We run injection presses on which operators still lift heavy mouldings out by hand, and we want to end that.
We need a three-axis servo gantry robot that takes the part from the open mould and sets it down beside the press.

1. Volume is 120 robots a year. It is a middle-priced product.
2. It carries 12 kg, gripper included, with the load's centre of gravity up to 150 mm in front of the tool face.
3. It bolts on the fixed platen's top pad, 400 × 160 mm. The pad has six M14 threads in two rows of three. The rows are 360 mm apart along the sideways travel, and the threads in a row are 45 mm apart.
4. Sideways, the tool travels from above the pad's centre to at least 1.8 m beside it.
5. Across the mould opening, it travels at least 500 mm. The tool face reaches at least 850 mm in front of the pad's centre line.
6. Vertically, it travels at least 950 mm and reaches 800 mm below the pad.
7. Speed is at least 1.4 m/s sideways and vertically, and 0.9 m/s across.
8. The tool tilts 90°, from facing the mould half to facing down.
9. It returns to a taught point within 0.2 mm.
10. There is 2.2 m of height above the pad, and 1.0 m of room behind its centre line. The platen may carry 600 kg.
11. The hall supplies 220 V three-phase, 3.2 kW at most, and air at 4.9 bar.
12. It talks to the press by EUROMAP 67. There is no floor space for a control cabinet.
13. A stop or power failure must drop neither the arm nor the part.
14. It works three shifts, at up to 40 °C, in oil mist.

# The design

## What 12 kg becomes at full reach

I estimate 22 kg for arm and wrist, 70 kg for the crosswise beam with its head, and 70 kg for the carriage. With the payload, the lift moves 34 kg, the crosswise axis 104 kg and the traverse 174 kg. I size for 5 m/s².

The worst case is full reach at the far end of the traverse. The load then twists the traverse beam with 334 N × 0.97 m + 687 N × 0.55 m ≈ 700 N m.

## Three layout choices

| Choice | Taken | Rejected, and why |
|---|---|---|
| Crosswise axis | The whole beam slides on the carriage | A fixed beam with a travelling arm keeps its own weight out in front. Pulled back 600 mm, the sliding beam cuts the twist from 700 to about 90 N m before the long traverse. It needs room behind. |
| Vertical axis | One-piece arm | A telescopic arm saves height but adds a second guide and drive to the lifted mass. The one-piece arm tops out at 1,929 mm, so 2.2 m is enough. |
| Linear drive | Rack and pinion | A 32 mm ball screw 2.4 m long whirls near 1,000 rpm; at 20 mm lead, 1.4 m/s needs 4,200. A belt stretches over this length, and a broken one drops the arm. |

## A beam that overhangs the press

The beam is a steel tube, 200 × 100 × 12 mm. A closed section matters here: its torsion constant is about 24 × 10⁶ mm⁴. An open section with the same steel and wall has 6,380 × 12²/3 = 0.31 × 10⁶, nearly 80 times less.

The pedestal's long gusset supports the beam out to 1,175 mm from the foot's centre, which leaves 855 mm of overhang at the far end of travel. The tube alone sags there by 1,707 × 855³/(3 × 210,000 × 9.7 × 10⁶) = 0.17 mm. From the foot's edge the overhang would be 1,830 mm and the sag ten times that.

The cabinet hangs on the beam's other end, where it uses no floor and counterbalances part of the overhang. The three far foot bolts share about 4.4 kN m/0.38 m, or 3.9 kN each on average; the twist loads them unevenly.

## Guides

- **Traverse:** two size 25 rails, 144 mm apart, with four blocks. At full reach and at rest, the front block nearer the arm bears (700/0.144 + 1,707/2) × 245/320 ≈ 4.4 kN, against a rating of 26.5 kN.
- **Crosswise:** two size 20 rails under the moving beam, on four blocks in pairs 155 mm apart. At full reach and at rest, a front block bears (334 × 1.07 + 687 × 0.64)/0.155/2 ≈ 2.6 kN, against a rating of 17.7 kN.
- **Lift:** one size 25 rail on the arm's back, with two blocks 223 mm apart.

## One drive, used three times

The pinion advances 160 mm a turn. Through 5:1, a 3,000 rpm motor gives 1.6 m/s. At 7:1 it would give 1.14 m/s, too slow. At 3:1 the rated force falls to 537 N, well below the 870 N that the traverse needs to speed up.

A 1 kW motor (4.8 N m rated, 14.3 N m peak) gives 4.8 × 5 × 0.95/0.0255 = 895 N rated and 2,667 N peak.

| Axis | Needs | Has |
|---|---|---|
| Traverse | 174 × 5 = 870 N | 895 / 2,667 N |
| Crosswise | 104 × 5 = 520 N | 895 / 2,667 N |
| Lift | 34 × (9.8 + 5) = 503 N | 895 / 2,667 N |
| Lift brake, at the motor | 334 × 0.0255/5 = 1.7 N m | 8 N m |
| Tilt | 118 N × 0.183 m = 21.6 N m | 34.6 N m, about 31 after friction |

Friction and the rotors' inertia come on top of these needs and take part of the peak. Above 1.07 m/s the motor is past its rated speed and its torque falls.

I design the planetary reducer myself. Its flange has slots that set the mesh, and its boss brings the pinion down to the rack. A catalogue gearhead is the alternative, and I haven't costed the two. Our flanks stay unground after hardening, so the teeth are thinned to leave room for distortion. Lost motion is 0.08 mm at rack and pinion plus 0.06 mm from the reducer, 0.14 mm in all.

## Tilting the tool with air

A 50 mm cylinder gives 0.49 × 1,963 = 962 N. Its rod is a rack that turns a toothed sector of 36 mm radius. A roller behind the rod takes the force that pushes the teeth apart. Shock absorbers set both ends of the tilt; throttled to 3 rad/s, a flip brings them about 2 J of motion and 9 J of push and weight, against 18 J.

## Pieces at 120 a year

This volume doesn't carry moulds or casting dies. It suits laser cutting, bending and milling, with one extrusion die.

| Family | Material | Process and what it asks |
|---|---|---|
| Pedestal, traverse beam, crosswise beam | S235 | Welded and stress relieved; then seats ground and holes drilled from them |
| Cabinet shell, walls and cover, boxes, tray | DC01 | Laser and bend, 2 to 3 mm |
| Carriage plate, head plate, housings, wrist cylinder, fork and yoke | 6061-T6 | Milled; keeps moving mass down |
| Wrist gland | Brass C360 | Milled; guides the rod |
| Arm | 6063-T6 | Extruded with rack fin and rail shoulder; sawn and drilled |
| Racks | C45 | Teeth cut and induction-hardened; ground on four sides |
| Pinions, planets, suns | 16MnCr5 | Hobbed, case-hardened |
| Output shafts, ring gears, rack rod, sector | 42CrMo4 | Turned or milled from quenched and tempered stock, the ring gears' teeth shaped; all teeth then hardened |

Motors, amplifiers, rails, bearings, valves, safety relay, press interface and cable chains are bought.

## Getting power and air out to the wrist

Six motor and encoder cables, a signal trunk and the air hose run inside the traverse beam. They leave through four 48 mm holes into a tray and a wide chain. A second chain feeds the crosswise beam and a third the arm, whose hollow section carries the lines down to a junction box.

The valves have two coils and stay put without power, and the ejector sucks without power. A check valve keeps air in the robot if the supply fails, but the ejector soon uses it up. An air reservoir must follow the check valve, sized to feed the ejector and hold the tilt until the part is secured; room for it is still to be found. It needs a hand vent for service, since the lockable shut-off can't empty it past the check valve.

## Assembly and service

1. Screw and dowel the beam on the pedestal. Fit rails and rack, then the carriage.
2. Slide in the crosswise beam. Set the traverse and crosswise reducers into mesh, then add to each its ring gear, motor adapter and motor.
3. Fit the head, set it plumb and pin it. Lower in the arm, then add its drive and the wrist.
4. Fit the rear supports and box, the tray, the chains, the cabinet and the cables.

The three foot bolts under the gusset are reached through a window in the pedestal. Guide blocks and pinions have grease nipples. The cabinet cover hangs on two studs once its screws are out.

## Check against the brief

| Target | Verdict |
|---|---|
| 120 a year, middle price | Processes suit; not costed |
| 12 kg, 150 mm out | Drives and brake met as above, traverse and crosswise guides met at rest; the lift guide, and all three under acceleration, are to be worked out before release; whole robot to be load-tested |
| Platen pad | Met: 400 × 160 foot, six 16 mm holes |
| 1.8 m sideways | Met: 2,030 mm, and 100 mm past centre the other way |
| 500 mm across, 850 mm reach | Met: 600 and 969 mm |
| 950 mm vertical, 800 mm below | Met: 1,100 and 931 mm |
| 1.4 / 0.9 m/s | Met by gearing: 1.6 / 1.1 m/s; acceleration at the top end to be tested |
| 90° tilt | Angle met; with the lift pulling up at 5 m/s² the load asks 32.5 of the 34.6 N m, so holding it is to be tested. Below about 4.6 bar at the cylinder it may yield; the controller must limit the lift's acceleration, quick stops included, to what the lowest pressure found in that test holds. Even at 5 m/s² a stop from 1.6 m/s takes 0.32 s, so the safety relay's delay of 0.2 s before the brake closes must be lengthened to suit |
| 0.2 mm | To be tested; lost motion on the two level axes alone makes 0.14 × √2 = 0.20 mm, so the controller must approach each taught point from the same side |
| 2.2 m height | Met: 1,929 mm, 40 more before the bumpers |
| 1.0 m behind | Met: the crosswise chain's loop reaches about 850 mm |
| 600 kg | 530 kg on estimate as drawn; air reservoir, heat exchanger and shock absorbers come on top, so the finished robot is to be weighed |
| 220 V, 3.2 kW | Met by a limit in the controller if losses stay under 1.08 kW; losses to be measured. All three motors at full power would miss it: 3.0 kW plus 0.12 kW for controls leave only 0.08 kW for losses. The controller must cap the motors' joint shaft power at 2.0 kW, peaks included, which leaves 3.2 − 0.12 − 2.0 = 1.08 kW. This slows overlapping moves; the traverse alone asks for 870 × 1.6/0.95 = 1,465 W, plus friction and its rotor's share |
| 4.9 bar | The tilt is sized for it; pressure loss in filter and hoses is to be tested |
| EUROMAP 67, no floor cabinet | No floor cabinet: met. Interface and socket are fitted; the signals, with the robot's emergency stop to the press, are to be tested |
| Nothing drops | Arm met; part missed if the air fails too, until the reservoir is fitted. How long vacuum and tilt hold without air is to be tested |
| Three shifts, 40 °C, oil mist | To be tested, once the life of guides and reducers has been worked out; oil mist missed as drawn, since the cabinet's fan and vents have no filter against it. The vents must be closed and an air-to-air heat exchanger fitted, sized for the cabinet's losses at 40 °C; it adds cost and weight |

Weak spots I accept, except the bumpers:

- **Arm sway.** Fully lowered with the tool facing the mould, 12 kg at 5 m/s² bends the arm by 60 × 1,430³/(3 × 70,000 × 0.92 × 10⁶) ≈ 0.9 mm. It must settle before it grips. A steel arm would be stiffer but 18 kg heavier.
- **Bumpers.** A traverse runaway at 1.6 m/s carries 223 J against three bumpers of 50 J. At 1.1 m/s the crosswise axis carries 63 J against 50 J, and in a runaway at 1.6 m/s 133 J. The lift carries 44 J against 50 J, but the motor's 2,667 N adds the other 6 J in under 3 mm. All three rely on the motor braking first. Shock absorbers that take the whole energy, the spinning rotor's included, plus the motor's push must replace them; whether they fit the 30 mm gap under the crosswise beam is to be checked.
- **Reducer bearings.** At peak force the lower output bearing sees about 5.8 kN, close to its static rating of about 6.6 kN.
- **Wide chain.** At the far end its loop stands some 170 mm beyond the beam.

To do next:

1. Rework end stops, air supply and cabinet cooling, as the model that follows has none of these changes yet; all three hold up release.
2. Work out the lift guide, all guides under acceleration, and the life of guides and reducers; this holds up release too.
3. Program the 2.0 kW power limit, the lift's acceleration limit and the approach from one side, and check them, the first at the mains, before the first delivery; the drawings needn't wait for them.

design.py (build123d, millimetres) builds the pieces and their assembly, and ends with product, the parts list, where each made piece names the folder of its shop programs. Its other words: bodies: what moves as one, the first standing still; joins: how the copies of a body hold; joints: a tree, each at 0 in the pose drawn; stops: copies that meet at the end of a range; loops: pins that close a linkage; couples: gears, screws, belts and cables; cables: drawn only; order: each copy with the way it comes from, and how far; show: about six seconds of the product at work; stands: false if it is held, hung or bolted down; mounted: what a wall, door or bench holds; yearly: how many are made in a year; spec: the ratings, loads, sizes and flows of such a product; drives: what moves each axis; tools: tool points with their payload; tolerances: datums, sizes and fits that matter, by piece. Part 1 of 6:

FILE: design.py
"""Three-axis servo take-out robot for an injection moulding machine.

The traverse runs along y, the crosswise beam slides along x, the arm along z. The origin is the middle of the foot's underside.
"""

from collections import defaultdict, namedtuple
from contextlib import contextmanager
from math import acos, atan, cos, degrees, pi, radians, sin, sqrt, tan

from build123d import *


X, Y, Z = Vector(1, 0, 0), Vector(0, 1, 0), Vector(0, 0, 1)
BASE = (Align.CENTER, Align.CENTER, Align.MIN)
CORNERS = ((1, 1), (-1, 1), (-1, -1), (1, -1))

# ---------------------------------------------------------------- screws: ISO metric coarse
PITCH = {3: 0.5, 4: 0.7, 5: 0.8, 6: 1, 8: 1.25, 10: 1.5, 12: 1.75}
CLEAR = {3: 3.4, 4: 4.5, 5: 5.5, 6: 6.6, 8: 9, 10: 11, 12: 13.5, 14: 16}
HEAD = {3: 5.5, 4: 7, 5: 8.5, 6: 10, 8: 13, 10: 16, 12: 18}
COUNTERBORE = {4: 7.5, 5: 9.5, 6: 11, 8: 15, 12: 20}
HEX_KEY = {3: 2.5, 4: 3, 5: 4, 6: 5, 8: 6, 10: 8, 12: 10}
CLINCH = {4: (5.4, 7.9), 5: (6.4, 8.7)}  # self-clinching nuts: hole, body
DRILL_POINT = tan(radians(31))  # height of a 118 degree point over its radius
PRESS, SLIP, SHRINK = 0.02, 0.02, 0.04  # on the diameter

# ---------------------------------------------------------------- axes
TRAVERSE_RANGE = (-780, 1350)  # stroke 2130
CROSS_RANGE = (-200, 400)  # stroke 600
LIFT_RANGE = (-987, 113)  # stroke 1100
FLIP_RANGE = (0, 90)
ARM_Y = -1250
PAYLOAD = 12

# ---------------------------------------------------------------- profile rails and their blocks
Guide = namedtuple("Guide", "w h screw hole sink height block_w block_l steel_l holes_w holes_l gap")
GUIDE_25 = Guide(23, 22, 6, 7, 9, 40, 48, 84, 58, 35, 35, 5.5)  # HGR25 with HGH25CA
GUIDE_20 = Guide(20, 17.5, 5, 6, 8.5, 30, 63, 77.5, 50.5, 53, 40, 4.6)  # HGR20 with HGW20CC
RAIL_PITCH, RAIL_PLAY = 60, 0.05
BLOCK_THREAD, BLOCK_FLANGE = 8, 10
SEAT_DEPTH, SEAT_EDGE = 0.5, 2  # weldments are stress relieved and straightened, then ground where rails and racks lie, and this much wider
BLOCK_PIN, BLOCK_PIN_OUT = (6, 20), 6  # the master rail's blocks are pushed against a pin each

# ---------------------------------------------------------------- rack and pinion, alike on the three axes
RACK_MODULE, PINION_TEETH, PINION_LEAD = 2, 24, 160
PINION_R = PINION_LEAD / (2 * pi)
HELIX = degrees(acos(RACK_MODULE * PINION_TEETH / (2 * PINION_R)))
RACK_PITCH = PINION_LEAD / PINION_TEETH
RACK_SIDE, TRAVERSE_RACK_L, CROSS_RACK_L, LIFT_RACK_L = 19.5, 2440, 790, 1500  # 20 square bar, ground on its four sides after hardening
RACK_BACK = RACK_SIDE - RACK_MODULE  # pitch line to back
RACK_REACH = RACK_BACK + PINION_R  # back to pinion axis
RACK_HOLE_PITCH, RACK_HOLE_IN, RACK_HOLE_D = 100, 8, 5.8  # M5, ISO 273 coarse
RACK_DOWEL, RACK_DOWEL_IN = (6, 28), 95  # the crosswise rack is clocked to its rails and pinned; the other two lie against shoulders
RACK_DROP = 70 - RACK_SIDE / 2  # a drive's mounting face to the middle of its rack, whose seat lies 70 from that face
RACK_BACKLASH, GEAR_BACKLASH, FLIP_BACKLASH = 0.04, 0.025, 0.06  # off each tooth, with room for what hardening moves: 8 minutes of arc in a reducer, 0.14 of lost motion on an axis

# ---------------------------------------------------------------- planetary reducer; z = 0 is its mounting face
GEAR_MODULE, SUN_TEETH, PLANET_TEETH, RING_TEETH, PLANETS = 1, 18, 27, 72, 3
RATIO = 1 + RING_TEETH / SUN_TEETH
ORBIT = GEAR_MODULE * (SUN_TEETH + PLANET_TEETH) / 2
RING_ADDENDUM = 0.9  # all teeth are hardened, and bores, journals and the racks' sides ground after that; the flanks are not ground or honed
CASE_SIDE, CASE_CORNER, CASE_H = 90, 6, 40
FLANGE_L, FLANGE_T, FLANGE_SLOT, FLANGE_HOLES = 130, 10, 3, (54, 30)
BOSS_D, BOSS_L, BOSS_HOLE = 56, 36, 68
REGISTER_D, SPIGOT_H, CARRIER_ROOM, CARRIER_FLOOR = 80, 2, 70, 27
SPIGOT_D = REGISTER_D + PRESS  # both joints are closed with flange sealant; the grease is for life
TIE_AT, TIE_SEAT = 34, 72
BEARING_6005, BEARING_6806 = (25, 47, 12, 32), (30, 42, 7, 34)  # bore, outside, width, inner ring
BEARING_6900, BEARING_625 = (10, 22, 6, 13.8), (5, 16, 5, 8.5)
BEARING_Z = (-29, 10)
SPACER_L = BEARING_Z[1] - BEARING_Z[0] - BEARING_6005[2]
CLIP_Z, CLIP_T, CLIP_GROOVE = BEARING_Z[1] + BEARING_6005[2], 1.75, (49.5, 1.85)  # DIN 472, 47
SEAL = (30, 42, 6)  # DIN 3760
RING_H = 22
CARRIER_D, CARRIER_Z = 66, (29, 42)
PLANET_W, PIN_D, PIN_L = 15, 10, 32
SHIM, PLANET_GAP = (10.1, 16, 0.5), 0.6  # DIN 988; the room for it on each side of a planet
PLANET_Z = CARRIER_Z[1] + PLANET_GAP
NEEDLE = (10, 14, 12)  # HK1012
CARRIER_RING = (62, 26, 4)
SEAT_D, SHAFT_END, SHAFT_THREAD = 24, -62, 14  # the pinion is shrunk on; the key only backs that up
PINION_Z, PINION_W, PINION_RECESS = -68.5, 30, (32, 6)
KEY_W, KEY_H, KEY_L, KEY_DEPTH, HUB_KEYWAY, KEY_Z = 8, 7, 20, 4, 3.3, -50  # DIN 6885 A
WASHER_D, WASHER_T = 31, 5
SUN_W, SUN_NECK, HUB_Z, HUB_FLOOR, HUB_SHOULDER, HUB_SLIT = 16, 15, (71, 108), 74.5, 33, (1.5, 21)  # slit: width, depth
HUB_CHAMFER = 4  # room for the hob to run out
COLLAR, COLLAR_Z, COLLAR_SCREW_AT = (24, 45, 15), 92, (-5.5, 17)  # bore, outside, width; under the screw's head
ACCESS_D, ACCESS_PLUG, PLUG_SQUEEZE = 11, (14, 8), 0.3  # for the key of the collar's screw
FLANGE_WASHER = (8.4, 16, 1.6)  # ISO 7089
NIPPLE_Z, NOZZLE, NOZZLE_Y, NOZZLE_SEAT = 12, (4, 2, 64), -31, 8  # greases the pinion's teeth; nozzle: outside, bore, length
ADAPTER_SIDE, ADAPTER_CORNER, ADAPTER_EDGE = 130, 10, 5
ADAPTER_Z, INPUT_BEARING_Z, ADAPTER_HOLE, ADAPTER_ROOM = CASE_H + RING_H, 77, 38, 60
MOTOR_Z = 115

# ---------------------------------------------------------------- servo motor, 130 frame; z = 0 is its flange
MOTOR_PILOT, MOTOR_PILOT_H, MOTOR_PCD, MOTOR_FLANGE = 110, 6, 145, 12
MOTOR_SHAFT_D, MOTOR_SHAFT_L = 19, 40  # plain shaft end, IEC 60072
MOTOR_BODY, MOTOR_L, BRAKE_L, CAP_D, CAP_L = 126, 110, 25, 76, 38
MOTOR_HOLE = MOTOR_PCD / 2 / sqrt(2)
POWER_PLUG, ENCODER_PLUG = (37, 88, 50), (28, 72, 42)  # across, to the elbow, outlet
POWER_THREAD, ENCODER_THREAD = (31.75, 1.41), (22.2, 1.27)  # MIL-DTL-5015 shells 20 and 14S: 1 1/4-18 and 7/8-20 UNEF
POWER_SOCKET, ENCODER_SOCKET, PLUG_GRIP = (92, -42), (76, 16), 12  # from the axis; from the end of the body
MOTOR_RATED, MOTOR_PEAK, EFFICIENCY = 4.8, 14.3, 0.95

# ---------------------------------------------------------------- pedestal
FOOT_W, FOOT_L, FOOT_T, FOOT_BOLTS = 160, 400, 20, (45, 360)  # six M14
BEAM_Z = 250
HEAD_PLATE_T, HEAD_PLATE_Y = 20, (-1175, 90)
CHEEK_T, CHEEK_IN, CHEEK_TOP_Y, CHEEK_TIP = 12, 62, 40, (-1128, 205)
WEB_Y = (20, -150)
STRIP_Y, STRIP_T, STRIP_RECESS = (-430, -1110), 8, 12
PEDESTAL_SCREWS = [(x, y) for x in (-50, 0, 50) for y in (-1153, 68)] + [(x, y) for x in (-35, 35) for y in (-260, -380)]
PEDESTAL_DOWELS, BEAM_DOWEL = [(25, -1153), (25, 68)], (12, 28)
WRENCH_WINDOW_AT, WRENCH_WINDOW = (-245, 105), (140, 120, 30)  # in the rear cheek, for the three bolts behind the web

# ---------------------------------------------------------------- traverse beam
BEAM_W, BEAM_H, BEAM_WALL, BEAM_R, BEAM_L = 200, 100, 12, 18, 3166  # hot-finished hollow section, EN 10210
BEAM_END = 647
BEAM_TOP, BEAM_CAP_T, BEAM_FLANGE_T = BEAM_Z + BEAM_H - SEAT_DEPTH, 5, 12  # the top as ground
TUBE_Y = (BEAM_END - BEAM_L + BEAM_CAP_T, BEAM_END - BEAM_FLANGE_T)
FLANGE_SCREWS, CABLE_WINDOW = (70, 22), (108, 44, 8)
TRAVERSE_RAIL_X, TRAVERSE_RAIL_Y, TRAVERSE_RAIL_L = 72, -2480, 2860
TRAVERSE_RACK_START = -920  # from the pinion, a whole number of teeth
RAIL_SEAT_Y, RACK_SEAT_Y, PEDESTAL_SEAT_Y = (-2490, 390), (-2390, 70), (-1180, 95)  # what is ground
DATUM_Y, DATUM_T, PLUG_WELD_D, PLUG_WELD_PITCH = (-2400, 300), 3, 11, 300  # the strip whose ground edges are the shoulders of rack and rear rail
ZONE_CAM, ZONE_CAM_Y, ZONE_CAM_PITCH, ZONE_SWITCH_AT = (14, 1500, 5), -2240, 360, (39, -140)  # under its switch while the arm is beside the press
LIFTING_EYES = [(-20, -2300), (-60, 490), (60, 490)]  # M12 threads for hoist rings, round the centre of mass
END_STOP = [(-80, 0), (-30, 0), (-22, 20), (0, 34), (0, 62), (-45, 62), (-80, 14)]
END_STOP_W, END_STOP_SCREWS, END_STOP_SEAT, END_STOP_BUMPERS, END_STOP_Y = 90, (-54, 28), 19, (30, 49), (-2430, 350)  # three bumpers: pitch, height
BUMPER_D, BUMPER_L, BUMPER_STUD = 25, 40, 10
FLAG, FLAG_END, TRIP = (90, 16, 5), 10, 2  # one switch on a flag is home; both are, TRIP past the range, overtravel
TRAVERSE_FLAG_L = 160  # under both switches through the longer run-out and into the bumpers
OUTLET_D, OUTLET_Y, OUTLET_PITCH, OUTLETS, OUTLET_LANE = 48, -804, 64, 4, 10  # two cables in each, with room for the amplifiers' plugs
AIR_HOLE_D, AIR_HOLE_Y, AIR_LEAD_Y = 16, 340, 405
GROMMET_WALL, GROMMET_LIP, GROMMET_BARB = 1.5, 2, 0.6
AIR_UNIT_AT, AIR_UNIT_SCREWS, AIR_BRACKET_T = (505, 310), 30, 3
AIR_AXIS_X, AIR_BODY, AIR_BODY_Z, AIR_PORT_Z = 32, 54, (-76, -20), -42  # only the bowl and the foot of the body hang below the beam
AIR_BOWL_D, AIR_BOWL_Z, AIR_DRAIN = 44, (-136, -102), (12, 6)  # its bottom, and where it widens to the body

# ---------------------------------------------------------------- chain tray
TRAY_X, TRAY_W, TRAY_H, TRAY_T, TRAY_Z, TRAY_Y = 340, 200, 42, 3, 200, (-2360, -880)
HANGER_Y, HANGER_W, HANGER_T, HANGER_R, HANGER_TOP, HANGER_L = (-920, -1255, -2110), 60, 8, 10, 312, 345
HANGER_SCREWS, TRAY_STUDS, TRAY_STUD_L = (275, 298), 70, 20

# ---------------------------------------------------------------- cable chains
Chain = namedtuple("Chain", "pitch height width side bar_w bar_t joints stand")  # joints in the half turn; stand: how far an end link stands off its seat
WIDE_CHAIN, SLIM_CHAIN = Chain(62.5, 60, 180, 10, 24, 6, 12, 1), Chain(45, 32, 60, 6, 18, 4, 9, 5)
CHAIN_PLAY, LINK_PLAY, HEAD_PLAY, ANCHOR_AT = 0.2, (0.2, 0.5), 1.5, 0.66  # at the ears; degrees past straight and past the laid bend; the same at the moving end; pitches from an end link's start to its screws
WIDE_SPAN, SLIM_SPAN = (chain.pitch / tan(pi / 2 / chain.joints) for chain in (WIDE_CHAIN, SLIM_CHAIN))
WIDE_SEAT, SLIM_SEAT = (chain.height / 2 + chain.stand for chain in (WIDE_CHAIN, SLIM_CHAIN))
TRAVERSE_CHAIN_Y, TRAVERSE_LINKS = -1317.5, (12, 8)  # first pin; straight links before and after the turn, enough for the run-out on to the bumpers
CROSS_CHAIN_X, CROSS_LINKS = 297, (5, 10)
LIFT_CHAIN_AT, LIFT_LINKS = (98, 170, 342), (12, 5)

# ---------------------------------------------------------------- traverse carriage; origin on the plate's top, under the crosswise beam
PLATE_T, PLATE_X, PLATE_Y, TONGUE_X, TONGUE_Y = 30, (-105, 235), (-280, 110), 430, -170
PLATE_WINDOW = (340, -30, 140, 180)
PLATE_TOP = BEAM_TOP + GUIDE_25.height + PLATE_T
TRAVERSE_BLOCK_Y, BLOCK_SINK = (-245, 75), 12
TRAVERSE_DRIVE_AT = (-15, -210)
CROSS_RAIL_Y, CROSS_BLOCK_X, CROSS_STOP_X = 48, (-60, 95), -12
CROSS_RACK_Y, CROSS_RACK_START = -100, -37 * RACK_PITCH
CROSS_DRIVE_AT = (128, CROSS_RACK_Y - RACK_REACH)
STAND_X, STAND_Y, STAND_STEP, STAND_FLOOR = (72, 225), (-212, -78), (-123, 83), 35
STAND_SCREWS = [(x, y) for x in (112, 208) for y in (-196, -140)]
STAND_PORT_X, STAND_PORT_Z, JACK_Z, JACK_SCREW, JACK_NUT = 16, 70, 95, (8, 50), (13, 4)  # each side of the drive; the jack screws push it into mesh
STOP_BLOCK, STOP_SCREWS, STOP_SINK, STOP_BUMPER, STOP_DOWEL, STOP_DOWEL_IN = (70, 28, 27), (-26, -58), 9, 13.5, (8, 30), 9
OVERTRAVEL = 40  # from the end of a range to the bumper: room to brake from full speed
SWITCH_BRACKET, SWITCH_T, SWITCH_Z, SWITCH_Y, SWITCH_SCREWS = (29, 64, 78), 3, 64, 15, (20, 24)
SWITCH_D, SWITCH_L, SWITCH_GAP, THIN_NUT = 12, 50, 2.5, (18, 6)
TRAVERSE_SWITCH_AT, CROSS_SWITCH_X = (125, -60), 40
SUPPORT_T, SUPPORT_X, SUPPORT_TOP = 6, (250, 437), 360
SUPPORT_BITE = [(325, 166), (344, 95), (318, 17)]
SUPPORT_HOLES = [(402, 104, 50), (375, 15, 62), (375, 200, 62), (282, 218, 44)]
SUPPORT_SCREW_X, SUPPORT_WINDOW_AT, SUPPORT_WINDOW = (264, 322, 420), (350, 310), (130, 34, 16)
SHELF_T, SHELF_L, SHELF_H, SHELF_SCREW_X = 5, 134, 32, (275, 340, 405)
BOX_T, BOX_X, BOX_ROOF_X, BOX_BACK_X, BOX_Z = 2, 245, 322, 432, (240, 335, 365)  # lower edge of front and of sides, foot of the slope
BOX_SCREWS = [(275, 347), (405, 347)]
HUB, HUB_SCREWS, HUB_AT, HUB_GLANDS = (112, 46, 36), 63, (-97, 400), (-46, -28, -14, 0, 14, 28, 46)

# ---------------------------------------------------------------- crosswise beam; origin at the sole's front end
CROSS_X, CROSS_L, CROSS_W, CROSS_H = -605, 980, 150, 162
SOLE_T, LEDGE_X, LEDGE_Y = 10, 185, -118
SOLE_Z = (-SEAT_DEPTH, SOLE_T - SEAT_DEPTH)  # z = 0 is the rails' seat
RACK_SEAT_Z, CROSS_DATUM = SOLE_Z[1] - SEAT_DEPTH, (11, 2)  # the strip that is the far rail's shoulder
SOLE_WINDOWS, SOLE_WINDOW = (180, 460, 740), (150, 56)
HOOD_L, HOOD_T, HOOD_R, CROSS_END_T = 920, 6, 8, 4  # sole, rails and rack run on behind the hood for the last of the stroke
HOOD_INLET_X, HOOD_INLET, MOTOR_OUTLET, SIDE_OUTLET, HOOD_HOLE_D, VALVE_INLET_D = 575, (44, 60, 10), (210, 110), (56, 78), 44, 34
CROSS_RAIL_X, CROSS_RAIL_L = 2, 976
STAND_H = GUIDE_20.height + RACK_SEAT_Z + RACK_SIDE / 2 + RACK_DROP
HEAD_T, HEAD_TOP, HEAD_STEP, HEAD_WING = 20, 310, (28, 295), (142, 178)
LIFT_BLOCK_Z, LIFT_DRIVE_Z, LIFT_RACK_START, LIFT_BLOCK_SINK = (47, 270), 245, -1100, 7
LIFT_SWITCH_AT, ARM_UP_Z, LIFT_PIN_DROP = (36, 124), 48, 22  # the third switch is on while the arm is in the top 90 of its stroke
HEAD_CHEEK_T = 8
NOSE_BLOCK, NOSE_Y, NOSE_SCREWS, NOSE_SINK = (30, 40, 40), -25, 11, 12  # under the head plate; keeps knocks off the ends of the crosswise rails
NEAR_CHEEK = [(-20, 6), (106, 6), (106, 152), (56, 158), (45, 168), (45, 277), (30, 294), (-20, 294)]
FAR_CHEEK = [(-20, 6), (162, 6), (162, 152), (-20, 152)]
HEAD_SCREW_Z = (20, 116, 189, 282)
NEAR_SCREWS = [(20, 20), (20, 80), (20, 137), (94, 24), (94, 137)]
FAR_SCREWS, POST_SCREWS = [(x, z) for x in (20, 102) for z in (24, 137)], [(148, 60), (148, 137)]
HEAD_DOWEL, NEAR_HEAD_DOWELS, FAR_HEAD_DOWELS = (6, 20), (44, 250), (44, 92)  # reamed once the arm is set plumb
HOOD_DOWEL, NEAR_HOOD_DOWELS, FAR_HOOD_DOWELS = (6, 14), [(20, 44), (94, 113)], [(20, 110), (148, 24)]
ANVIL = [(-20, 52), (-20, 75), (-100, 75), (-114, 61), (-114, 32), (-86.5, 32), (-86.5, 52)]
ANVIL_Z, ANVIL_THROAT, ANVIL_SCREWS = (118, 202), 11, (63, 26)  # screws: y, and each side of the dowel
POST_T, POST_Z, POST_W = 3, (40, 152, 345), 60
VALVE_BOX_T, VALVE_BOX_X, VALVE_BOX_Y, VALVE_BOX_Z = 2, (-130, 85), (CROSS_W / 2 + HEAD_CHEEK_T, 312, 350), (-13, 165)
VALVE_LIP, VALVE_LID_SCREW_Y, GAUGE_AT, GAUGE_NOTCH = 24, (112, 270), (-103, 75), 42
VALVE_WALL_SCREWS, HEAD_HOLE_D = [(-10, 68), (-10, 141), (70, 24), (70, 137)], 13  # into the far cheek; over the heads of its screws
VALVES_AT, EJECTOR_AT, VALVE_HUB_AT, HOSE_OUTLET = (-5, 200), (-5, 272), (-100, 200), (170, 118)
VALVES, EJECTOR, UNIT_EAR = (110, 66, 62), (110, 24, 70), 4
MANIFOLD, MANIFOLD_AT, MANIFOLD_SCREWS = (40, 44, 14), (-102, 108), 14

# ---------------------------------------------------------------- arm; origin in the middle of its lower end
ARM_SIDE, ARM_L, ARM_WALL, ARM_BACK, ARM_CORNER, ARM_Z = 60, 1600, 9, 10, 16, 210
ARM_X = CROSS_X - HEAD_T - GUIDE_25.height - ARM_SIDE / 2
FIN_X, FIN_H, ARM_PORT, ARM_CAP_T = (8, 20), 16, 25, 6  # the fin carries the rack
LIFT_RAIL_Z, LIFT_RAIL_L = 20, 1580
LIFT_STOP_X, RAIL_LIP = -9.5, 4  # the lip is the rail's shoulder
HOSE_INLET_Z, HOSE_HOLE_D = 772, 20
BRACKET_T, BRACKET_Z, BRACKET_TOP, BRACKET_CUT, BRACKET_RIB, BRACKET_R = 3, (758, 870), 1140, 48, 22, 20
BRACKET_HOLES, BRACKET_HOLE_D = (913, 975, 1038, 1100), 40
BRACKET_SLOTS, BRACKET_SLOT, BRACKET_SLOT_Z = (-4, 34, 72, 110), (72, 20), 824
BRACKET_FOOT, BRACKET_FOOT_Z, BRACKET_SCREW_Z = 38, 790, (802, 846)
JUNCTION, JUNCTION_AT, JUNCTION_SCREWS, JUNCTION_INLET_Z = (44, 55, 116), (6, 274), 66, 300

# ---------------------------------------------------------------- wrist, in the arm's frame
BARREL, WRIST_FLANGE, CYLINDER_L = [(29, 9), (17, 30)], 13, 93  # a quarter of the barrel's corners
BORE, BORE_L, BORE_RECESS, PISTON_SPARE = 50, 81.5, (16, 8), 1  # the yoke meets its stops before the piston bottoms
WRIST_TIE, WRIST_TIE_SINK, BONDED_SEAL = (15, 25), 9.5, (6.7, 11, 1)
REED, REED_X, REED_GROOVE, REED_SCREW_Z = (6, 4, 76), 7, 2, -7
GLAND_T, GLAND_D, GLAND_SPIGOT, GLAND_PILOT, PORT_R, AIR_WAY = 10, BORE - 0.05, 11, (22, 4), 17, 3.2  # the pilot centres the fork on the rod
ROD_D, ROD_L, ROD_THREAD, PISTON_T, PISTON_SEAT = 14, 132, 13, 12, 3
PISTON_Z = -CYLINDER_L + GLAND_SPIGOT + PISTON_SPARE
PISTON_RING, ROD_RING = (45, 2.5), (14, 2)  # O-rings: bore, cord
PISTON_GROOVE, ROD_GROOVE = (45.8, 3.15), (17.4, 2.65)  # floor, width
MAGNET, MAGNET_AT = (8, 4), (4, -16)
FLIP_MODULE, FLIP_TEETH, FLIP_W, ROD_TEETH = 2, 36, 12, (-9, 1)  # 35 N m at 4.9 bar
FLIP_R = FLIP_MODULE * FLIP_TEETH / 2
SECTOR_EDGE = (FLIP_R - 1.25 * FLIP_MODULE) * sin(radians(1.5 * 360 / FLIP_TEETH))  # the pinion keeps a quarter of its teeth, and one more each side
PIVOT = Vector(-(FLIP_R + ROD_D / 2 - FLIP_MODULE), 0, -154)
CASE_TOP = -CYLINDER_L - GLAND_T
FORK_L, FORK_W, FORK_GAP, FORK_ROOF, FORK_R, FORK_HOLE, ROLLER_Z = 44, 58, 25, 39.5, 15, 18, -138
FORK_SOLE, FORK_HEEL, KEY_HOLE_D = (-13, -160), 10, 5.5  # where the flat underside begins; for the key of the flange's front screws
PIVOT_SEAT = BEARING_6900[1] - PRESS / 2
ROLLER_X = ROD_D / 2 + BEARING_625[1] / 2 + 0.03
SLEEVE_SEAT, SLEEVE_PROUD = 8, 0.5  # the sleeve slides in the near cheek, so that the screw clamps the roller's inner ring against the far one
DAMPER_L, DAMPER_NOSE, DAMPER_ARMS = 60, (11, 6), (33, 40)  # M12 x 1; from the pivot at 0 and at 90 degrees
YOKE_W, YOKE_R, YOKE_FACE, YOKE_PLATE, YOKE_PIN_R = 24.6, 17, 23, (7, 54, 92), 11.5
YOKE_GAP, YOKE_ROOM = FLIP_W + 0.2, 10
TOOL_PLATE, TOOL_CORNER, TOOL_SCREWS = (10, 60, 110), 12, (18, 14)
TOOL_PORTS, TOOL_OUTLET_X, TOOL_SEAT = (-24, 24), 13, (8.2, 1.1)  # vacuum and pressure: in at the edge, out at the face through the gripper's O-rings 5 x 1.5
TOOL_BORES, TOOL_THREADS = [(21, 11), (0, 9), (-21, 11)], [(y, z) for y in (-22, 22) for z in (-34, 0, 34)] + [(0, 44), (0, -44)]
AIR_BAR = 4.9

# ---------------------------------------------------------------- cabinet; origin on the beam's end, level with its underside
CABINET_T, CABINET_W, CABINET_H, CABINET_X = 2, 450, 585, (-158, 260)
COVER_X, COVER_BEVEL, COVER_KNEE, COVER_CHIN_X = (-240, -135), 30, 145, -160
COVER_SCREWS = [(-146, 40), (-146, 289), (-146, 565)]
CHIN_ANGLE = atan((COVER_CHIN_X - COVER_X[0]) / (COVER_KNEE + CABINET_T))
HOOK_AT, HOOK_LIFT, HOOK_SLOT, HOOK_STUD_L = (-146, 525), 12, 6, 10  # without its screws the cover hangs by a stud in each wall
STIFFENER_T, STIFFENER = 15, [(-95, 6), (252, 6), (252, 579), (0, 579), (-95, 330)]  # carries floor, back and roof
STIFFENER_WINDOWS = [((160, 430), (110, 210)), ((160, 190), (110, 200)), ((40, 430), (70, 170))]
STIFFENER_SCREWS = [(x, z) for x in (-20, 76) for z in (136, 194, 252, 310)]
RIM_SCREWS = [(20, 565), (130, 565), (130, 20), *((236, z) for z in (20, 160, 300, 520, 565))]
VENT_AT, VENT_HOOD, VENT_SLOTS = (160, 410), (176, 170, 20), (9, 90, 6, 12)  # slots: count, length, width, pitch
FAN, FAN_HOLES = (120, 25), 105
Socket = namedtuple("Socket", "at hole screws")  # three housings that take only their own plugs
PENDANT_SOCKET, PRESS_SOCKET, MAINS_SOCKET = Socket((-70, 90), (24, 24, 3), 22), Socket((0, 90), (48, 74, 3), 48), Socket((70, 90), (30, 52, 3), 35)
SOCKETS, SOCKET_H = (PENDANT_SOCKET, PRESS_SOCKET, MAINS_SOCKET), 28
MAIN_SWITCH_AT, MAIN_SWITCH = (70, 220), (50, 60, 60)
STOP_BUTTON_AT, STOP_BUTTON_D = (-70, 480), 22
PANEL_T, PANEL_W, PANEL_Z, PANEL_Y, PANEL_STANDOFF = 3, 388, (20, 570), 222, 12  # backplate and all on it
PANEL_X = CABINET_X[1] - PANEL_STANDOFF - PANEL_T
PANEL_SCREWS = [(u, v) for u in (-183, 183) for v in (34, 556)]
STANDOFF_D = {3: 4.2, 5: 7.1}  # self-clinching
UNIT_V, UNIT_H, UNIT_SCREWS = 468, 160, 88
AMPLIFIER, AMPLIFIER_U, RESISTOR, RESISTOR_U, FILTER, FILTER_U = (70, 180), (135, 50, -35), (40, 25), -100, (46, 70), -152
DIN_W, DIN_TROUGH, DIN_H, DIN_T, DIN_L, DIN_V, DIN_SCREWS = 35, 27, 7.5, 1, 360, (295, 80), 160  # EN 60715 TH 35-7.5
BREAKER, CONTACTOR, SAFETY_RELAY, SUPPLY, BRAKE_RELAY, CONTROLLER = (54, 90, 72), (45, 80, 85), (45, 100, 110), (50, 120, 110), (16, 80, 70), (90, 110, 72)
BREAKER_U, CONTACTOR_U, SAFETY_U, SUPPLY_U, BRAKE_RELAY_U, CONTROLLER_U = -152, (-101, -54), -7, 43, 78, 133
TERMINALS, TERMINALS_U, INTERFACE, INTERFACE_U = (150, 56, 44), -60, (110, 64, 60), 80  # on the lower rail
EARTH_AT, SHELL_EARTH, COVER_EARTH, BEAM_EARTH, EARTH_STUD_L = (150, 40), (120, 300), (-190, -60), (28, 105), 12
BOARD, BOARD_AT, BOARD_STANDOFF, BOARD_PLUG_H = (160, 100, 1.6), (40, 172), 12, 7.5  # Eurocard
BOARD_HOLES = [(x, y) for x in (-74, 0, 74) for y in (-44, 44)]
BOARD_PLUGS = {"supply": (-58, 42), "fan": (-40, 42), "brake": (-20, 42), "outputs": (22, 42), "bus": (56, 42), "robot": (37, -42), "press": (-37, -42)}

# ---------------------------------------------------------------- frames of the links, the drives and the chains
CARRIAGE = Pos(0, ARM_Y, PLATE_TOP)
CROSS = Pos(CROSS_X, ARM_Y, PLATE_TOP + GUIDE_20.height)
ARM = Pos(ARM_X, ARM_Y, ARM_Z)
CABINET = Pos(0, BEAM_END, BEAM_Z)
PANEL = CABINET * Location(Plane((PANEL_X, PANEL_Y, 0), -Y, -X))
LIFT_DRIVE_Y = ARM_SIDE / 2 + RACK_REACH
TRAVERSE_DRIVE = CARRIAGE * Pos(*TRAVERSE_DRIVE_AT)  # a drive's x points at its rack
CROSS_DRIVE = CARRIAGE * Pos(*CROSS_DRIVE_AT, STAND_H) * Rot(0, 0, 90)
LIFT_DRIVE = CROSS * Location(Plane((0, LIFT_DRIVE_Y, LIFT_DRIVE_Z), -Y, X))
TRAVERSE_RACK = TRAVERSE_DRIVE * Pos(PINION_R, TRAVERSE_RACK_START, -RACK_DROP)
CROSS_RACK = CROSS_DRIVE * Pos(PINION_R, CROSS_RACK_START, -RACK_DROP)
LIFT_RACK = LIFT_DRIVE * Pos(PINION_R, LIFT_RACK_START, -RACK_DROP)
TRAVERSE_RAILS = [Pos(side * TRAVERSE_RAIL_X, TRAVERSE_RAIL_Y, BEAM_TOP) for side in (-1, 1)]
CROSS_RAILS = [CROSS * Location(Plane((CROSS_RAIL_X, side * CROSS_RAIL_Y, 0), Y, -Z)) for side in (-1, 1)]
LIFT_RAIL = ARM * Location(Plane((ARM_SIDE / 2, 0, LIFT_RAIL_Z), Y, X))
TRAVERSE_BLOCKS = [Pos(side * TRAVERSE_RAIL_X, ARM_Y + y, BEAM_TOP) for side in (-1, 1) for y in TRAVERSE_BLOCK_Y]
CROSS_BLOCKS = [CARRIAGE * Location(Plane((x, side * CROSS_RAIL_Y, GUIDE_20.height), Y, -Z)) for side in (-1, 1) for x in CROSS_BLOCK_X]
LIFT_BLOCKS = [CROSS * Location(Plane((-HEAD_T - GUIDE_25.height, 0, z), Y, X)) for z in LIFT_BLOCK_Z]
END_STOPS = [Pos(0, y, BEAM_Z + BEAM_H) * Rot(0, 0, turn) for y, turn in zip(END_STOP_Y, (90, -90))]
CROSS_STOP = CARRIAGE * Pos(CROSS_STOP_X + STOP_BLOCK[0] / 2, 0)
STOP_GAP = BUMPER_L + OVERTRAVEL
CROSS_DOGS = [CROSS * Location(Plane((CROSS_STOP_X - CROSS_X - run - way * (STOP_BLOCK[0] / 2 + STOP_GAP), 0, SOLE_Z[0]), way * X, -Z)) for way, run in zip((1, -1), CROSS_RANGE[::-1])]
LIFT_STOP_Z = (ANVIL_Z[0] - LIFT_RANGE[1] - STOP_GAP, ANVIL_Z[1] - LIFT_RANGE[0] + STOP_GAP)
LIFT_STOPS = [CROSS * Location(Plane((ARM_X - CROSS_X + LIFT_STOP_X, ARM_SIDE / 2, z), way, Y)) for z, way in zip(LIFT_STOP_Z, (Z, -Z))]
TRAVERSE_SWITCHES = CARRIAGE * Location(Plane((*TRAVERSE_SWITCH_AT, -PLATE_T), X, -Z))
CROSS_SWITCHES = CARRIAGE * Location(Plane((CROSS_SWITCH_X, PLATE_Y[1], 0), -Y, Z))
FLAG_LEADS = [length / 2 - SWITCH_Y + TRIP for length in (TRAVERSE_FLAG_L, FLAG[0], FLAG[0])]
TRAVERSE_TRIPS, CROSS_TRIPS, LIFT_TRIPS = ((low - lead, high + lead) for (low, high), lead in zip((TRAVERSE_RANGE, CROSS_RANGE, LIFT_RANGE), FLAG_LEADS))
TRAVERSE_FLAGS = [Location(Plane((BEAM_W / 2, ARM_Y + TRAVERSE_SWITCH_AT[1] + run, PLATE_TOP - PLATE_T - SWITCH_Z), Y, X)) for run in TRAVERSE_TRIPS]
CROSS_FLAGS = [CARRIAGE * Location(Plane((CROSS_SWITCH_X - run, CROSS_W / 2, SWITCH_Z), X, Y)) for run in CROSS_TRIPS]
LIFT_FLAGS = [CROSS * Location(Plane((RACK_SIDE / 2 - RACK_DROP, LIFT_SWITCH_AT[0], LIFT_SWITCH_AT[1] - run), Z, X)) for run in LIFT_TRIPS]
LIFT_SWITCH_Y, LIFT_SWITCH_Z = LIFT_SWITCH_AT[0], [LIFT_SWITCH_AT[1] - SWITCH_Y, LIFT_SWITCH_AT[1] + SWITCH_Y, ARM_UP_Z]
DATUM_X = (TRAVERSE_DRIVE_AT[0] + RACK_REACH, TRAVERSE_RAIL_X - GUIDE_25.w / 2)
DATUM = Pos(0, 0, BEAM_Z + BEAM_H)
ZONE = DATUM * Pos(ZONE_SWITCH_AT[0], ZONE_CAM_Y, DATUM_T)
BOX_TOP = GUIDE_20.height + CROSS_H + SLIM_SPAN + 2 * SLIM_SEAT + BOX_T
SHELF_TOP = TRAY_Z + TRAY_T + WIDE_SPAN - PLATE_TOP
SHELF_SCREW_Z = SHELF_TOP + SHELF_H / 2
SUPPORT_Y = (TONGUE_Y - SUPPORT_T, PLATE_Y[1] + SUPPORT_T)  # outer faces
BRACKET_X = CROSS_X + LIFT_CHAIN_AT[0] - SLIM_SPAN - SLIM_SEAT - ARM_X  # its inner face
POST_X = LIFT_CHAIN_AT[0] + SLIM_SEAT


def chain_frames(chain, start, links):
    """The fixed end link, each free link and the moving end link. A link's x runs along the chain, its y into the bend."""
    frames = [start * Pos(-chain.pitch, 0)]
    for turn in [*chain_turns(chain, links), 0]:
        frames.append(frames[-1] * Pos(chain.pitch, 0) * Rot(0, 0, turn))
    return frames


def link_range(chain):
    """Degrees between a link's two stops."""
    return -LINK_PLAY[0], 180 / chain.joints + LINK_PLAY[1]


def chain_turns(chain, links):
    return [0] * links[0] + [180 / chain.joints] * chain.joints + [0] * (links[1] - 1)


CHAINS = {"traverse": (WIDE_CHAIN, TRAVERSE_LINKS, 1, TRAVERSE_RANGE), "cross": (SLIM_CHAIN, CROSS_LINKS, -1, CROSS_RANGE), "lift": (SLIM_CHAIN, LIFT_LINKS, -1, LIFT_RANGE)}
SHOWN = {"traverse": 8, "cross": -2, "lift": 6}


def chain_pose(axis, count):
    """The axis and the links of its chain, after so many links have left the first run."""
    chain, links, way, _ = CHAINS[axis]
    drawn, now = chain_turns(chain, links), chain_turns(chain, (links[0] - count, links[1] + count))
    return {axis: way * 2 * chain.pitch * count, **{f"{axis} link {k}": new - old for k, (old, new) in enumerate(zip(drawn, now), 1)}}


def link_swing(axis, k):
    """Link k swings while the bend rolls on by one link, and the link at the bend's other end swings back.
    Gives the count at which that begins, that other link, and the least and the most of its bend that the axis' stroke asks of link k."""
    chain, links, way, stroke = CHAINS[axis]
    swings = []
    for count, other in ((links[0] - k, k + chain.joints), (links[0] + chain.joints - k, k - chain.joints)):  # into the bend, and out of it
        first, last = sorted(min(max(way * end / (2 * chain.pitch) - count, 0), 1) for end in stroke)
        swings.append((first - last, not 0 <= count < SHOWN[axis], abs(count + 0.5), count, other, (first, last) if other > k else (1 - last, 1 - first)))
    return min(swings)[-3:]


TRAVERSE_CHAIN = chain_frames(WIDE_CHAIN, Location(Plane((TRAY_X, TRAVERSE_CHAIN_Y, TRAY_Z + TRAY_T + WIDE_SEAT), -Y, -X)), TRAVERSE_LINKS)
CROSS_CHAIN = chain_frames(SLIM_CHAIN, CARRIAGE * Location(Plane((CROSS_CHAIN_X, 0, BOX_TOP - BOX_T - SLIM_SEAT), X, Y)), CROSS_LINKS)
LIFT_CHAIN = chain_frames(SLIM_CHAIN, CROSS * Location(Plane(LIFT_CHAIN_AT, Z, -Y)), LIFT_LINKS)


# ================================================================ hole patterns that two pieces share
def spots(frames, points, seen_from=Location()):
    """Points given in one or more frames, as they lie in another."""
    frames = frames if isinstance(frames, list) else [frames]
    return [(seen_from.inverse() * frame * Pos(Vector(point))).position for frame in frames for point in points]


def spaced(length, pitch):
    """As many places as fit at that pitch, centred on the length."""
    count = int((length - 1) // pitch) + 1
    return [(length - (count - 1) * pitch) / 2 + k * pitch for k in range(count)]


def square(half_x, half_y, z=0):
    return [(i * half_x, j * half_y, z) for i, j in CORNERS]


def rail_holes(length, z=0):
    return [(0, y, z) for y in spaced(length, RAIL_PITCH)]


def block_holes(guide, z):
    return square(guide.holes_w / 2, guide.holes_l / 2, z)


def rack_holes(length, z=-RACK_SIDE / 2):
    return [(RACK_BACK - RACK_HOLE_IN, y, z) for y in spaced(length, RACK_HOLE_PITCH)]


def rack_dowels(z=-RACK_SIDE / 2):
    return [(RACK_BACK - RACK_HOLE_IN, y, z) for y in (RACK_DOWEL_IN, CROSS_RACK_L - RACK_DOWEL_IN)]


def stop_holes(z=0):
    return [(x, 0, z) for x in STOP_SCREWS]


def stop_dowel(z=0):
    return [(sum(STOP_SCREWS) / 2, 0, z)]


def end_stop_holes(z=0):
    return [(END_STOP_SCREWS[0], side * END_STOP_SCREWS[1], z) for side in (-1, 1)]


def end_stop_dowel(z=0):
    return [(END_STOP_SCREWS[0], 0, z)]


def zone_cam_holes(z=0):
    return [(0, y, z) for y in spaced(ZONE_CAM[1], ZONE_CAM_PITCH)]


def flag_holes(z=0, length=FLAG[0]):
    return [(side * (length / 2 - FLAG_END), 0, z) for side in (-1, 1)]


def switch_bracket_holes(z=0):
    return [(SWITCH_SCREWS[0], side * SWITCH_SCREWS[1], z) for side in (-1, 1)]


def anchor_holes(chain, y):
    return [(ANCHOR_AT * chain.pitch, y, side * chain.width / 5) for side in (-1, 1)]


def ear_holes(unit, z=0):
    return [(side * (unit[0] / 2 + 7), 0, z) for side in (-1, 1)]


def planet_places(z):
    return [Rot(0, 0, k * 360 / PLANETS) * Pos(ORBIT, 0, z) for k in range(PLANETS)]


def on_wall(points, y):
    return [(x, y, z) for x, z in points]


# ================================================================ features, used inside BuildPart and BuildSketch
def block(xs, ys, zs, mode=Mode.ADD):
    with Locations((min(xs), min(ys), min(zs))):
        Box(*(max(span) - min(span) for span in (xs, ys, zs)), align=Align.MIN, mode=mode)


def both(width):
    return -width / 2, width / 2


def boss(points, way, d, length, mode=Mode.ADD):
    with Locations(*[Plane(Vector(point), z_dir=way) for point in points]):
        Cylinder(d / 2, length, align=BASE, mode=mode)


def bore(points, way, d, depth):
    boss(points, way, d, depth, Mode.SUBTRACT)


def cone_cut(points, way, d, height, tip=0):
    with Locations(*[Plane(Vector(point), z_dir=way) for point in points]):
        Cone(d / 2, tip / 2, height, align=BASE, mode=Mode.SUBTRACT)


def drilled(points, way, d, depth):
    """Blind holes that end in the drill's point."""
    bore(points, way, d, depth)
    cone_cut([Vector(point) + way * depth for point in points], way, d, d / 2 * DRILL_POINT)


def tapped(points, way, size, depth):
    """Blind threads; the tap drill goes two pitches further."""
    drilled(points, way, round(size - PITCH[size], 1), depth + 2 * PITCH[size])
    bore(points, way, size, depth)


def fine_tapped(points, way, depth):
    """Blind threads M12 x 1."""
    drilled(points, way, 11, depth + 2)
    bore(points, way, 12, depth)


def counterbored(points, way, size, depth, sink):
    bore(points, way, CLEAR[size], depth)
    bore(points, way, COUNTERBORE[size], sink)


def countersunk(points, way, size, depth):
    """For ISO 10642 heads."""
    bore(points, way, CLEAR[size], depth)
    cone_cut(points, way, 2.24 * size, 0.62 * size, size)


def lead_in(points, way, d, size=0.5):
    cone_cut(points, way, d + 2 * size, size + 0.2, d - 0.4)


def outline(points, radius=0, mode=Mode.ADD):
    area = sum(a[0] * b[1] - a[1] * b[0] for a, b in zip(points, points[1:] + points[:1]))
    with BuildSketch() as shape:
        Polygon(*(points if area > 0 else points[::-1]), align=None)
        if radius:
            fillet(shape.vertices(), radius)
    add(shape.sketch, mode=mode)


def octagon(side, corner):
    half, flat = side / 2, side / 2 - corner
    return [(half, -flat), (half, flat), (flat, half), (-flat, half), (-half, flat), (-half, -flat), (-flat, -half), (flat, -half)]


def turned(profile):
    """A body of revolution about z, from (diameter, z) corners."""
    with BuildSketch(Plane.XZ) as section:
        outline([(d / 2, z) for d, z in profile])
    revolve(section.sketch, Axis.Z)


def tube_profile(inner, outer, z0, z1, edge=0.3):
    """A bush with its four edges broken."""
    return [(inner, z0 + edge), (inner + 2 * edge, z0), (outer - 2 * edge, z0), (outer, z0 + edge), (outer, z1 - edge), (outer - 2 * edge, z1), (inner + 2 * edge, z1), (inner, z1 - edge)]


def bent_section(points, t, r):
    """Sheet whose outer face follows the points, which turn left, with bends of inner radius r."""
    outer = [Vector(point) for point in points]
    normals = [Z.cross(b - a).normalized() for a, b in zip(outer, outer[1:])]
    mitres = [normals[0], *((a + b) / (1 + a.dot(b)) for a, b in zip(normals, normals[1:])), normals[-1]]
    inner = [point + mitre * t for point, mitre in zip(outer, mitres)]
    with BuildSketch() as section:
        outline([(point.X, point.Y) for point in outer + inner[::-1]])
        for corners, radius in ((outer[1:-1], r + t), (inner[1:-1], r)):
            fillet([v for v in section.vertices() if any((Vector(v) - corner).length < 1e-6 for corner in corners)], radius)
    add(section.sketch)


def flange(corner, inward, up, length, t, height):
    """A leg bent square off a sheet, inner radius t. corner: the middle of the sharp outer corner; the sheet ends 2 t from it."""
    with BuildSketch(Plane(Vector(corner), inward, inward.cross(up))) as section:
        with Locations((2 * t, 2 * t)):
            Circle(2 * t)
            Circle(t, mode=Mode.SUBTRACT)
        Rectangle(2 * t, 2 * t, align=Align.MIN, mode=Mode.INTERSECT)
        with Locations((0, 2 * t)):
            Rectangle(t, height - 2 * t, align=Align.MIN)
    extrude(section.sketch, length / 2, both=True)


def wall(y):
    """The upright plane at y: sketches are drawn in (x, z) and extrude toward -y."""
    return Plane.XZ.offset(-y)


def gear_flank(module, teeth, backlash, helix=0, addendum=1, dedendum=1.25):
    """Root radius, and (radius, half angle of the tooth) up an involute flank of 20 degrees."""
    across = module / cos(radians(helix))
    pressure = atan(tan(radians(20)) / cos(radians(helix)))
    r = across * teeth / 2
    base, root, tip = r * cos(pressure), r - dedendum * module, r + addendum * module
    radii = [max(base, root) + (tip - max(base, root)) * (k / 5) ** 1.5 for k in range(6)]
    half = (pi * across / 2 - backlash) / (2 * r) + tan(pressure) - pressure
    return root, [(q, half - tan(acos(min(base / q, 1))) + acos(min(base / q, 1))) for q in radii]


def gear_face(module, teeth, backlash, **form):
    """A gear's outline, with a tooth on +x."""
    root, flank = gear_flank(module, teeth, backlash, **form)
    (foot, wide), (tip, narrow), step = flank[0], flank[-1], 2 * pi / teeth
    edges = []
    for k in range(teeth):
        at = lambda r, angle: Vector(r * cos(k * step + angle), r * sin(k * step + angle))
        edges += [Edge.make_spline([at(r, side * half) for r, half in flank]) for side in (-1, 1)]
        edges += [Edge.make_three_point_arc(at(tip, -narrow), at(tip, 0), at(tip, narrow)), Edge.make_three_point_arc(at(root, wide), at(root, step / 2), at(root, step - wide))]
        edges += [Edge.make_line(at(root, side * wide), at(foot, side * wide)) for side in (-1, 1) if foot > root]
    return Face(Wire(edges))


def rack_comb(module, centres, pitch, backlash, helix=0):
    """What the cutter takes from a rack whose pitch line is the y axis and whose teeth point to -x."""
    slope, tip, root = tan(radians(20)) / cos(radians(helix)), -1.1 * module, 1.25 * module
    mouth, floor = (pitch / 4 + backlash / 2 - x * slope for x in (tip, root))
    gaps = [corner for y in centres for corner in ((tip, y - mouth), (root, y - floor), (root, y + floor), (tip, y + mouth))]
    return Face(Wire.make_polygon([(2 * tip, gaps[0][1]), *gaps, (2 * tip, gaps[-1][1])]))


# ================================================================ pedestal
GUSSET_SLOPE = atan((CHEEK_TIP[1] - FOOT_T) / (-FOOT_L / 2 - CHEEK_TIP[0]))
PEDESTAL_TOP_T = HEAD_PLATE_T - SEAT_DEPTH
CHEEK_H = BEAM_Z + SEAT_DEPTH - PEDESTAL_TOP_T - FOOT_T
STRIP_L = round((STRIP_Y[0] - STRIP_Y[1]) / cos(GUSSET_SLOPE))


def make_foot():
    with BuildPart() as foot:
        with BuildSketch():
            RectangleRounded(FOOT_W, FOOT_L, 5)
        extrude(amount=FOOT_T)
        bore([(i * FOOT_BOLTS[0], j * FOOT_BOLTS[1] / 2, FOOT_T) for i in (-1, 0, 1) for j in (-1, 1)], -Z, CLEAR[14], FOOT_T)
    return foot.part


def make_pedestal_cheek():
    """Flat: x runs along the beam, y up from the foot's top."""
    with BuildPart() as cheek:
        with BuildSketch():
            outline([(FOOT_L / 2 - 5, 0), (CHEEK_TOP_Y, CHEEK_H), (CHEEK_TIP[0], CHEEK_H), (CHEEK_TIP[0], CHEEK_TIP[1] - FOOT_T), (-FOOT_L / 2, 0)])
        extrude(amount=CHEEK_T)
    return cheek.part


def make_rear_cheek():
    with BuildPart() as cheek:
        add(make_pedestal_cheek())
        with BuildSketch(), Locations(WRENCH_WINDOW_AT):
            RectangleRounded(*WRENCH_WINDOW)
        extrude(amount=CHEEK_T, mode=Mode.SUBTRACT)
    return cheek.part


def make_pedestal_web():
    with BuildPart() as web:
        Box(2 * CHEEK_IN, CHEEK_H, CHEEK_T, align=(Align.CENTER, Align.MIN, Align.MIN))
    return web.part

def make_gusset_strip():
    with BuildPart() as strip:
        Box(2 * CHEEK_IN, STRIP_L, STRIP_T, align=(Align.CENTER, Align.MAX, Align.MIN))
    return strip.part


def make_pedestal_top():
    with BuildPart() as top:
        with BuildSketch():
            with Locations((0, sum(HEAD_PLATE_Y) / 2)):
                RectangleRounded(FOOT_W, HEAD_PLATE_Y[1] - HEAD_PLATE_Y[0], 5)
        extrude(amount=PEDESTAL_TOP_T)
        bore(PEDESTAL_SCREWS, Z, CLEAR[12], PEDESTAL_TOP_T)
        bore(PEDESTAL_DOWELS, Z, BEAM_DOWEL[0] - PRESS, PEDESTAL_TOP_T)
    return top.part


# ================================================================ traverse beam
BEAM = Pos(0, 0, BEAM_Z + BEAM_H / 2)
HANGER_HOLES = [(BEAM_W / 2, y, z) for y in HANGER_Y for z in HANGER_SCREWS]
BEAM_OUTLETS = [(BEAM_W / 2, OUTLET_Y + k * OUTLET_PITCH, 0) for k in range(OUTLETS)]
AIR_HOLES = [(BEAM_W / 2, y, 0) for y in (AIR_HOLE_Y, AIR_LEAD_Y)]
TOP_SEATS = [((-BEAM_W / 2, SEAT_EDGE - DATUM_X[1]), RAIL_SEAT_Y), ((DATUM_X[0] - RACK_SIDE - SEAT_EDGE, DATUM_X[0]), RACK_SEAT_Y), ((DATUM_X[1], BEAM_W / 2), RAIL_SEAT_Y)]
AIR_UNIT = Pos(BEAM_W / 2, *AIR_UNIT_AT)
AIR_UNIT_HOLES = [(0, side * AIR_UNIT_SCREWS, 0) for side in (-1, 1)]


def make_traverse_beam():
    with BuildPart() as beam:
        with BuildSketch(wall(TUBE_Y[1])):
            RectangleRounded(BEAM_W, BEAM_H, BEAM_R)
            RectangleRounded(BEAM_W - 2 * BEAM_WALL, BEAM_H - 2 * BEAM_WALL, BEAM_R - BEAM_WALL, mode=Mode.SUBTRACT)
        extrude(amount=TUBE_Y[1] - TUBE_Y[0])
        for xs, ys in TOP_SEATS:
            block(xs, ys, (BEAM_H / 2 - SEAT_DEPTH, BEAM_H / 2), Mode.SUBTRACT)
        block(both(BEAM_W), PEDESTAL_SEAT_Y, (-BEAM_H / 2, SEAT_DEPTH - BEAM_H / 2), Mode.SUBTRACT)
        bore(spots(TRAVERSE_RAILS, rail_holes(TRAVERSE_RAIL_L), BEAM), -Z, GUIDE_25.screw, BEAM_WALL)
        bore(spots(TRAVERSE_RACK, rack_holes(TRAVERSE_RACK_L), BEAM), -Z, 5, BEAM_WALL)
        bore(spots(ZONE, zone_cam_holes(-DATUM_T), BEAM), -Z, 5, BEAM_WALL)
        bore(spots(END_STOPS, end_stop_holes(), BEAM), -Z, 12, BEAM_WALL)
        bore(spots(END_STOPS, end_stop_dowel(), BEAM), -Z, BEAM_DOWEL[0] - PRESS, BEAM_WALL)
        bore([(x, y, BEAM_H / 2) for x, y in LIFTING_EYES], -Z, 12, BEAM_WALL)
        bore([(x, y, -BEAM_H / 2) for x, y in PEDESTAL_SCREWS], Z, 12, BEAM_WALL)
        bore([(x, y, -BEAM_H / 2) for x, y in PEDESTAL_DOWELS], Z, BEAM_DOWEL[0] - PRESS, BEAM_WALL)
        # rear wall: hangers, flags, air unit and cable outlets
        bore(spots(Location(), HANGER_HOLES, BEAM), -X, 8, BEAM_WALL)
        bore(spots(TRAVERSE_FLAGS, flag_holes(length=TRAVERSE_FLAG_L), BEAM), -X, 5, BEAM_WALL)
        bore(spots(AIR_UNIT, AIR_UNIT_HOLES, BEAM), -X, 6, BEAM_WALL)
        bore(BEAM_OUTLETS, -X, OUTLET_D, BEAM_WALL)
        bore(AIR_HOLES, -X, AIR_HOLE_D, BEAM_WALL)
    return beam.part


def make_traverse_datum():
    """Plug-welded on the beam before its seats are ground."""
    with BuildPart() as strip:
        block(DATUM_X, DATUM_Y, (0, DATUM_T))
        bore([(sum(DATUM_X) / 2, DATUM_Y[0] + y) for y in spaced(DATUM_Y[1] - DATUM_Y[0], PLUG_WELD_PITCH)], Z, PLUG_WELD_D, DATUM_T)
        bore(spots(ZONE, zone_cam_holes(), DATUM), -Z, CLEAR[6], DATUM_T)
    return strip.part


def make_zone_cam():
    width, length, t = ZONE_CAM
    with BuildPart() as cam:
        block(both(width), (0, length), (0, t))
        countersunk(zone_cam_holes(t), -Z, 5, t)
    return cam.part


def make_beam_cap():
    with BuildPart() as cap:
        with BuildSketch():
            RectangleRounded(BEAM_W, BEAM_H, BEAM_R)
        extrude(amount=BEAM_CAP_T)
    return cap.part


def make_beam_flange():
    with BuildPart() as plate:
        with BuildSketch():
            RectangleRounded(BEAM_W, BEAM_H, BEAM_R)
            RectangleRounded(*CABLE_WINDOW, mode=Mode.SUBTRACT)
        extrude(amount=BEAM_FLANGE_T)
        bore(square(*FLANGE_SCREWS), Z, 10, BEAM_FLANGE_T)
    return plate.part


def rack_bar(length):
    """Helical rack along y; the pitch line is the y axis."""
    skew = RACK_SIDE * tan(radians(HELIX))
    centres = [k * RACK_PITCH - skew / 2 for k in range(-1, round(length / RACK_PITCH) + 2)]
    block((-RACK_MODULE, RACK_BACK), (0, length), both(RACK_SIDE))
    add(Solid.extrude(Pos(0, 0, -RACK_SIDE / 2) * rack_comb(RACK_MODULE, centres, RACK_PITCH, RACK_BACKLASH, HELIX), (0, skew, RACK_SIDE)), mode=Mode.SUBTRACT)


def make_traverse_rack():
    with BuildPart() as rack:
        rack_bar(TRAVERSE_RACK_L)
        bore(rack_holes(TRAVERSE_RACK_L), Z, RACK_HOLE_D, RACK_SIDE)
    return rack.part


def make_cross_rack():
    with BuildPart() as rack:
        rack_bar(CROSS_RACK_L)
        bore(rack_holes(CROSS_RACK_L), Z, RACK_HOLE_D, RACK_SIDE)
        bore(rack_dowels(), Z, RACK_DOWEL[0] - PRESS, RACK_SIDE)
    return rack.part


def make_lift_rack():
    """Screwed from the fin's side, so that the switches see only the flags."""
    with BuildPart() as rack:
        rack_bar(LIFT_RACK_L)
        tapped(rack_holes(LIFT_RACK_L), Z, 5, 14.5)
        tapped(spots(LIFT_FLAGS, flag_holes(), LIFT_RACK), -Z, 5, 9)
    return rack.part


END_STOP_STUDS = [(0, side * END_STOP_BUMPERS[0], END_STOP_BUMPERS[1]) for side in (-1, 0, 1)]


def make_end_stop():
    height = max(z for _, z in END_STOP)
    with BuildPart() as stop:
        with BuildSketch(Plane.XZ):
            outline(END_STOP)
        extrude(amount=END_STOP_W / 2, both=True)
        fillet(stop.edges().filter_by(Axis.Y).filter_by(lambda edge: (edge.center() - Vector(END_STOP[2][0], 0, END_STOP[2][1])).length < 1), 12)
        counterbored(end_stop_holes(height), -Z, 12, height, height - END_STOP_SEAT)
        drilled(end_stop_dowel(), Z, BEAM_DOWEL[0] + SLIP, END_STOP_SEAT)
        tapped(END_STOP_STUDS, -X, 8, BUMPER_STUD + 2)
    return stop.part


def make_stop_block():
    length, width, height = STOP_BLOCK
    with BuildPart() as stop:
        block((-length, 0), both(width), (0, height))
        counterbored(stop_holes(height), -Z, 8, height, STOP_SINK)
        bore(stop_dowel(), Z, STOP_DOWEL[0] - PRESS, height)
        tapped([(0, 0, STOP_BUMPER)], -X, 8, BUMPER_STUD + 2)
    return stop.part


def make_flag(length=FLAG[0]):
    with BuildPart() as flag:
        with BuildSketch():
            RectangleRounded(length, FLAG[1], 2)
        extrude(amount=FLAG[2])
        countersunk(flag_holes(FLAG[2], length), -Z, 5, FLAG[2])
    return flag.part


def make_traverse_flag():
    return make_flag(TRAVERSE_FLAG_L)


TRAY = Pos(TRAY_X, 0, TRAY_Z)
TRAY_HOLES = [(side * TRAY_STUDS, y, 0) for y in HANGER_Y for side in (-1, 1)]
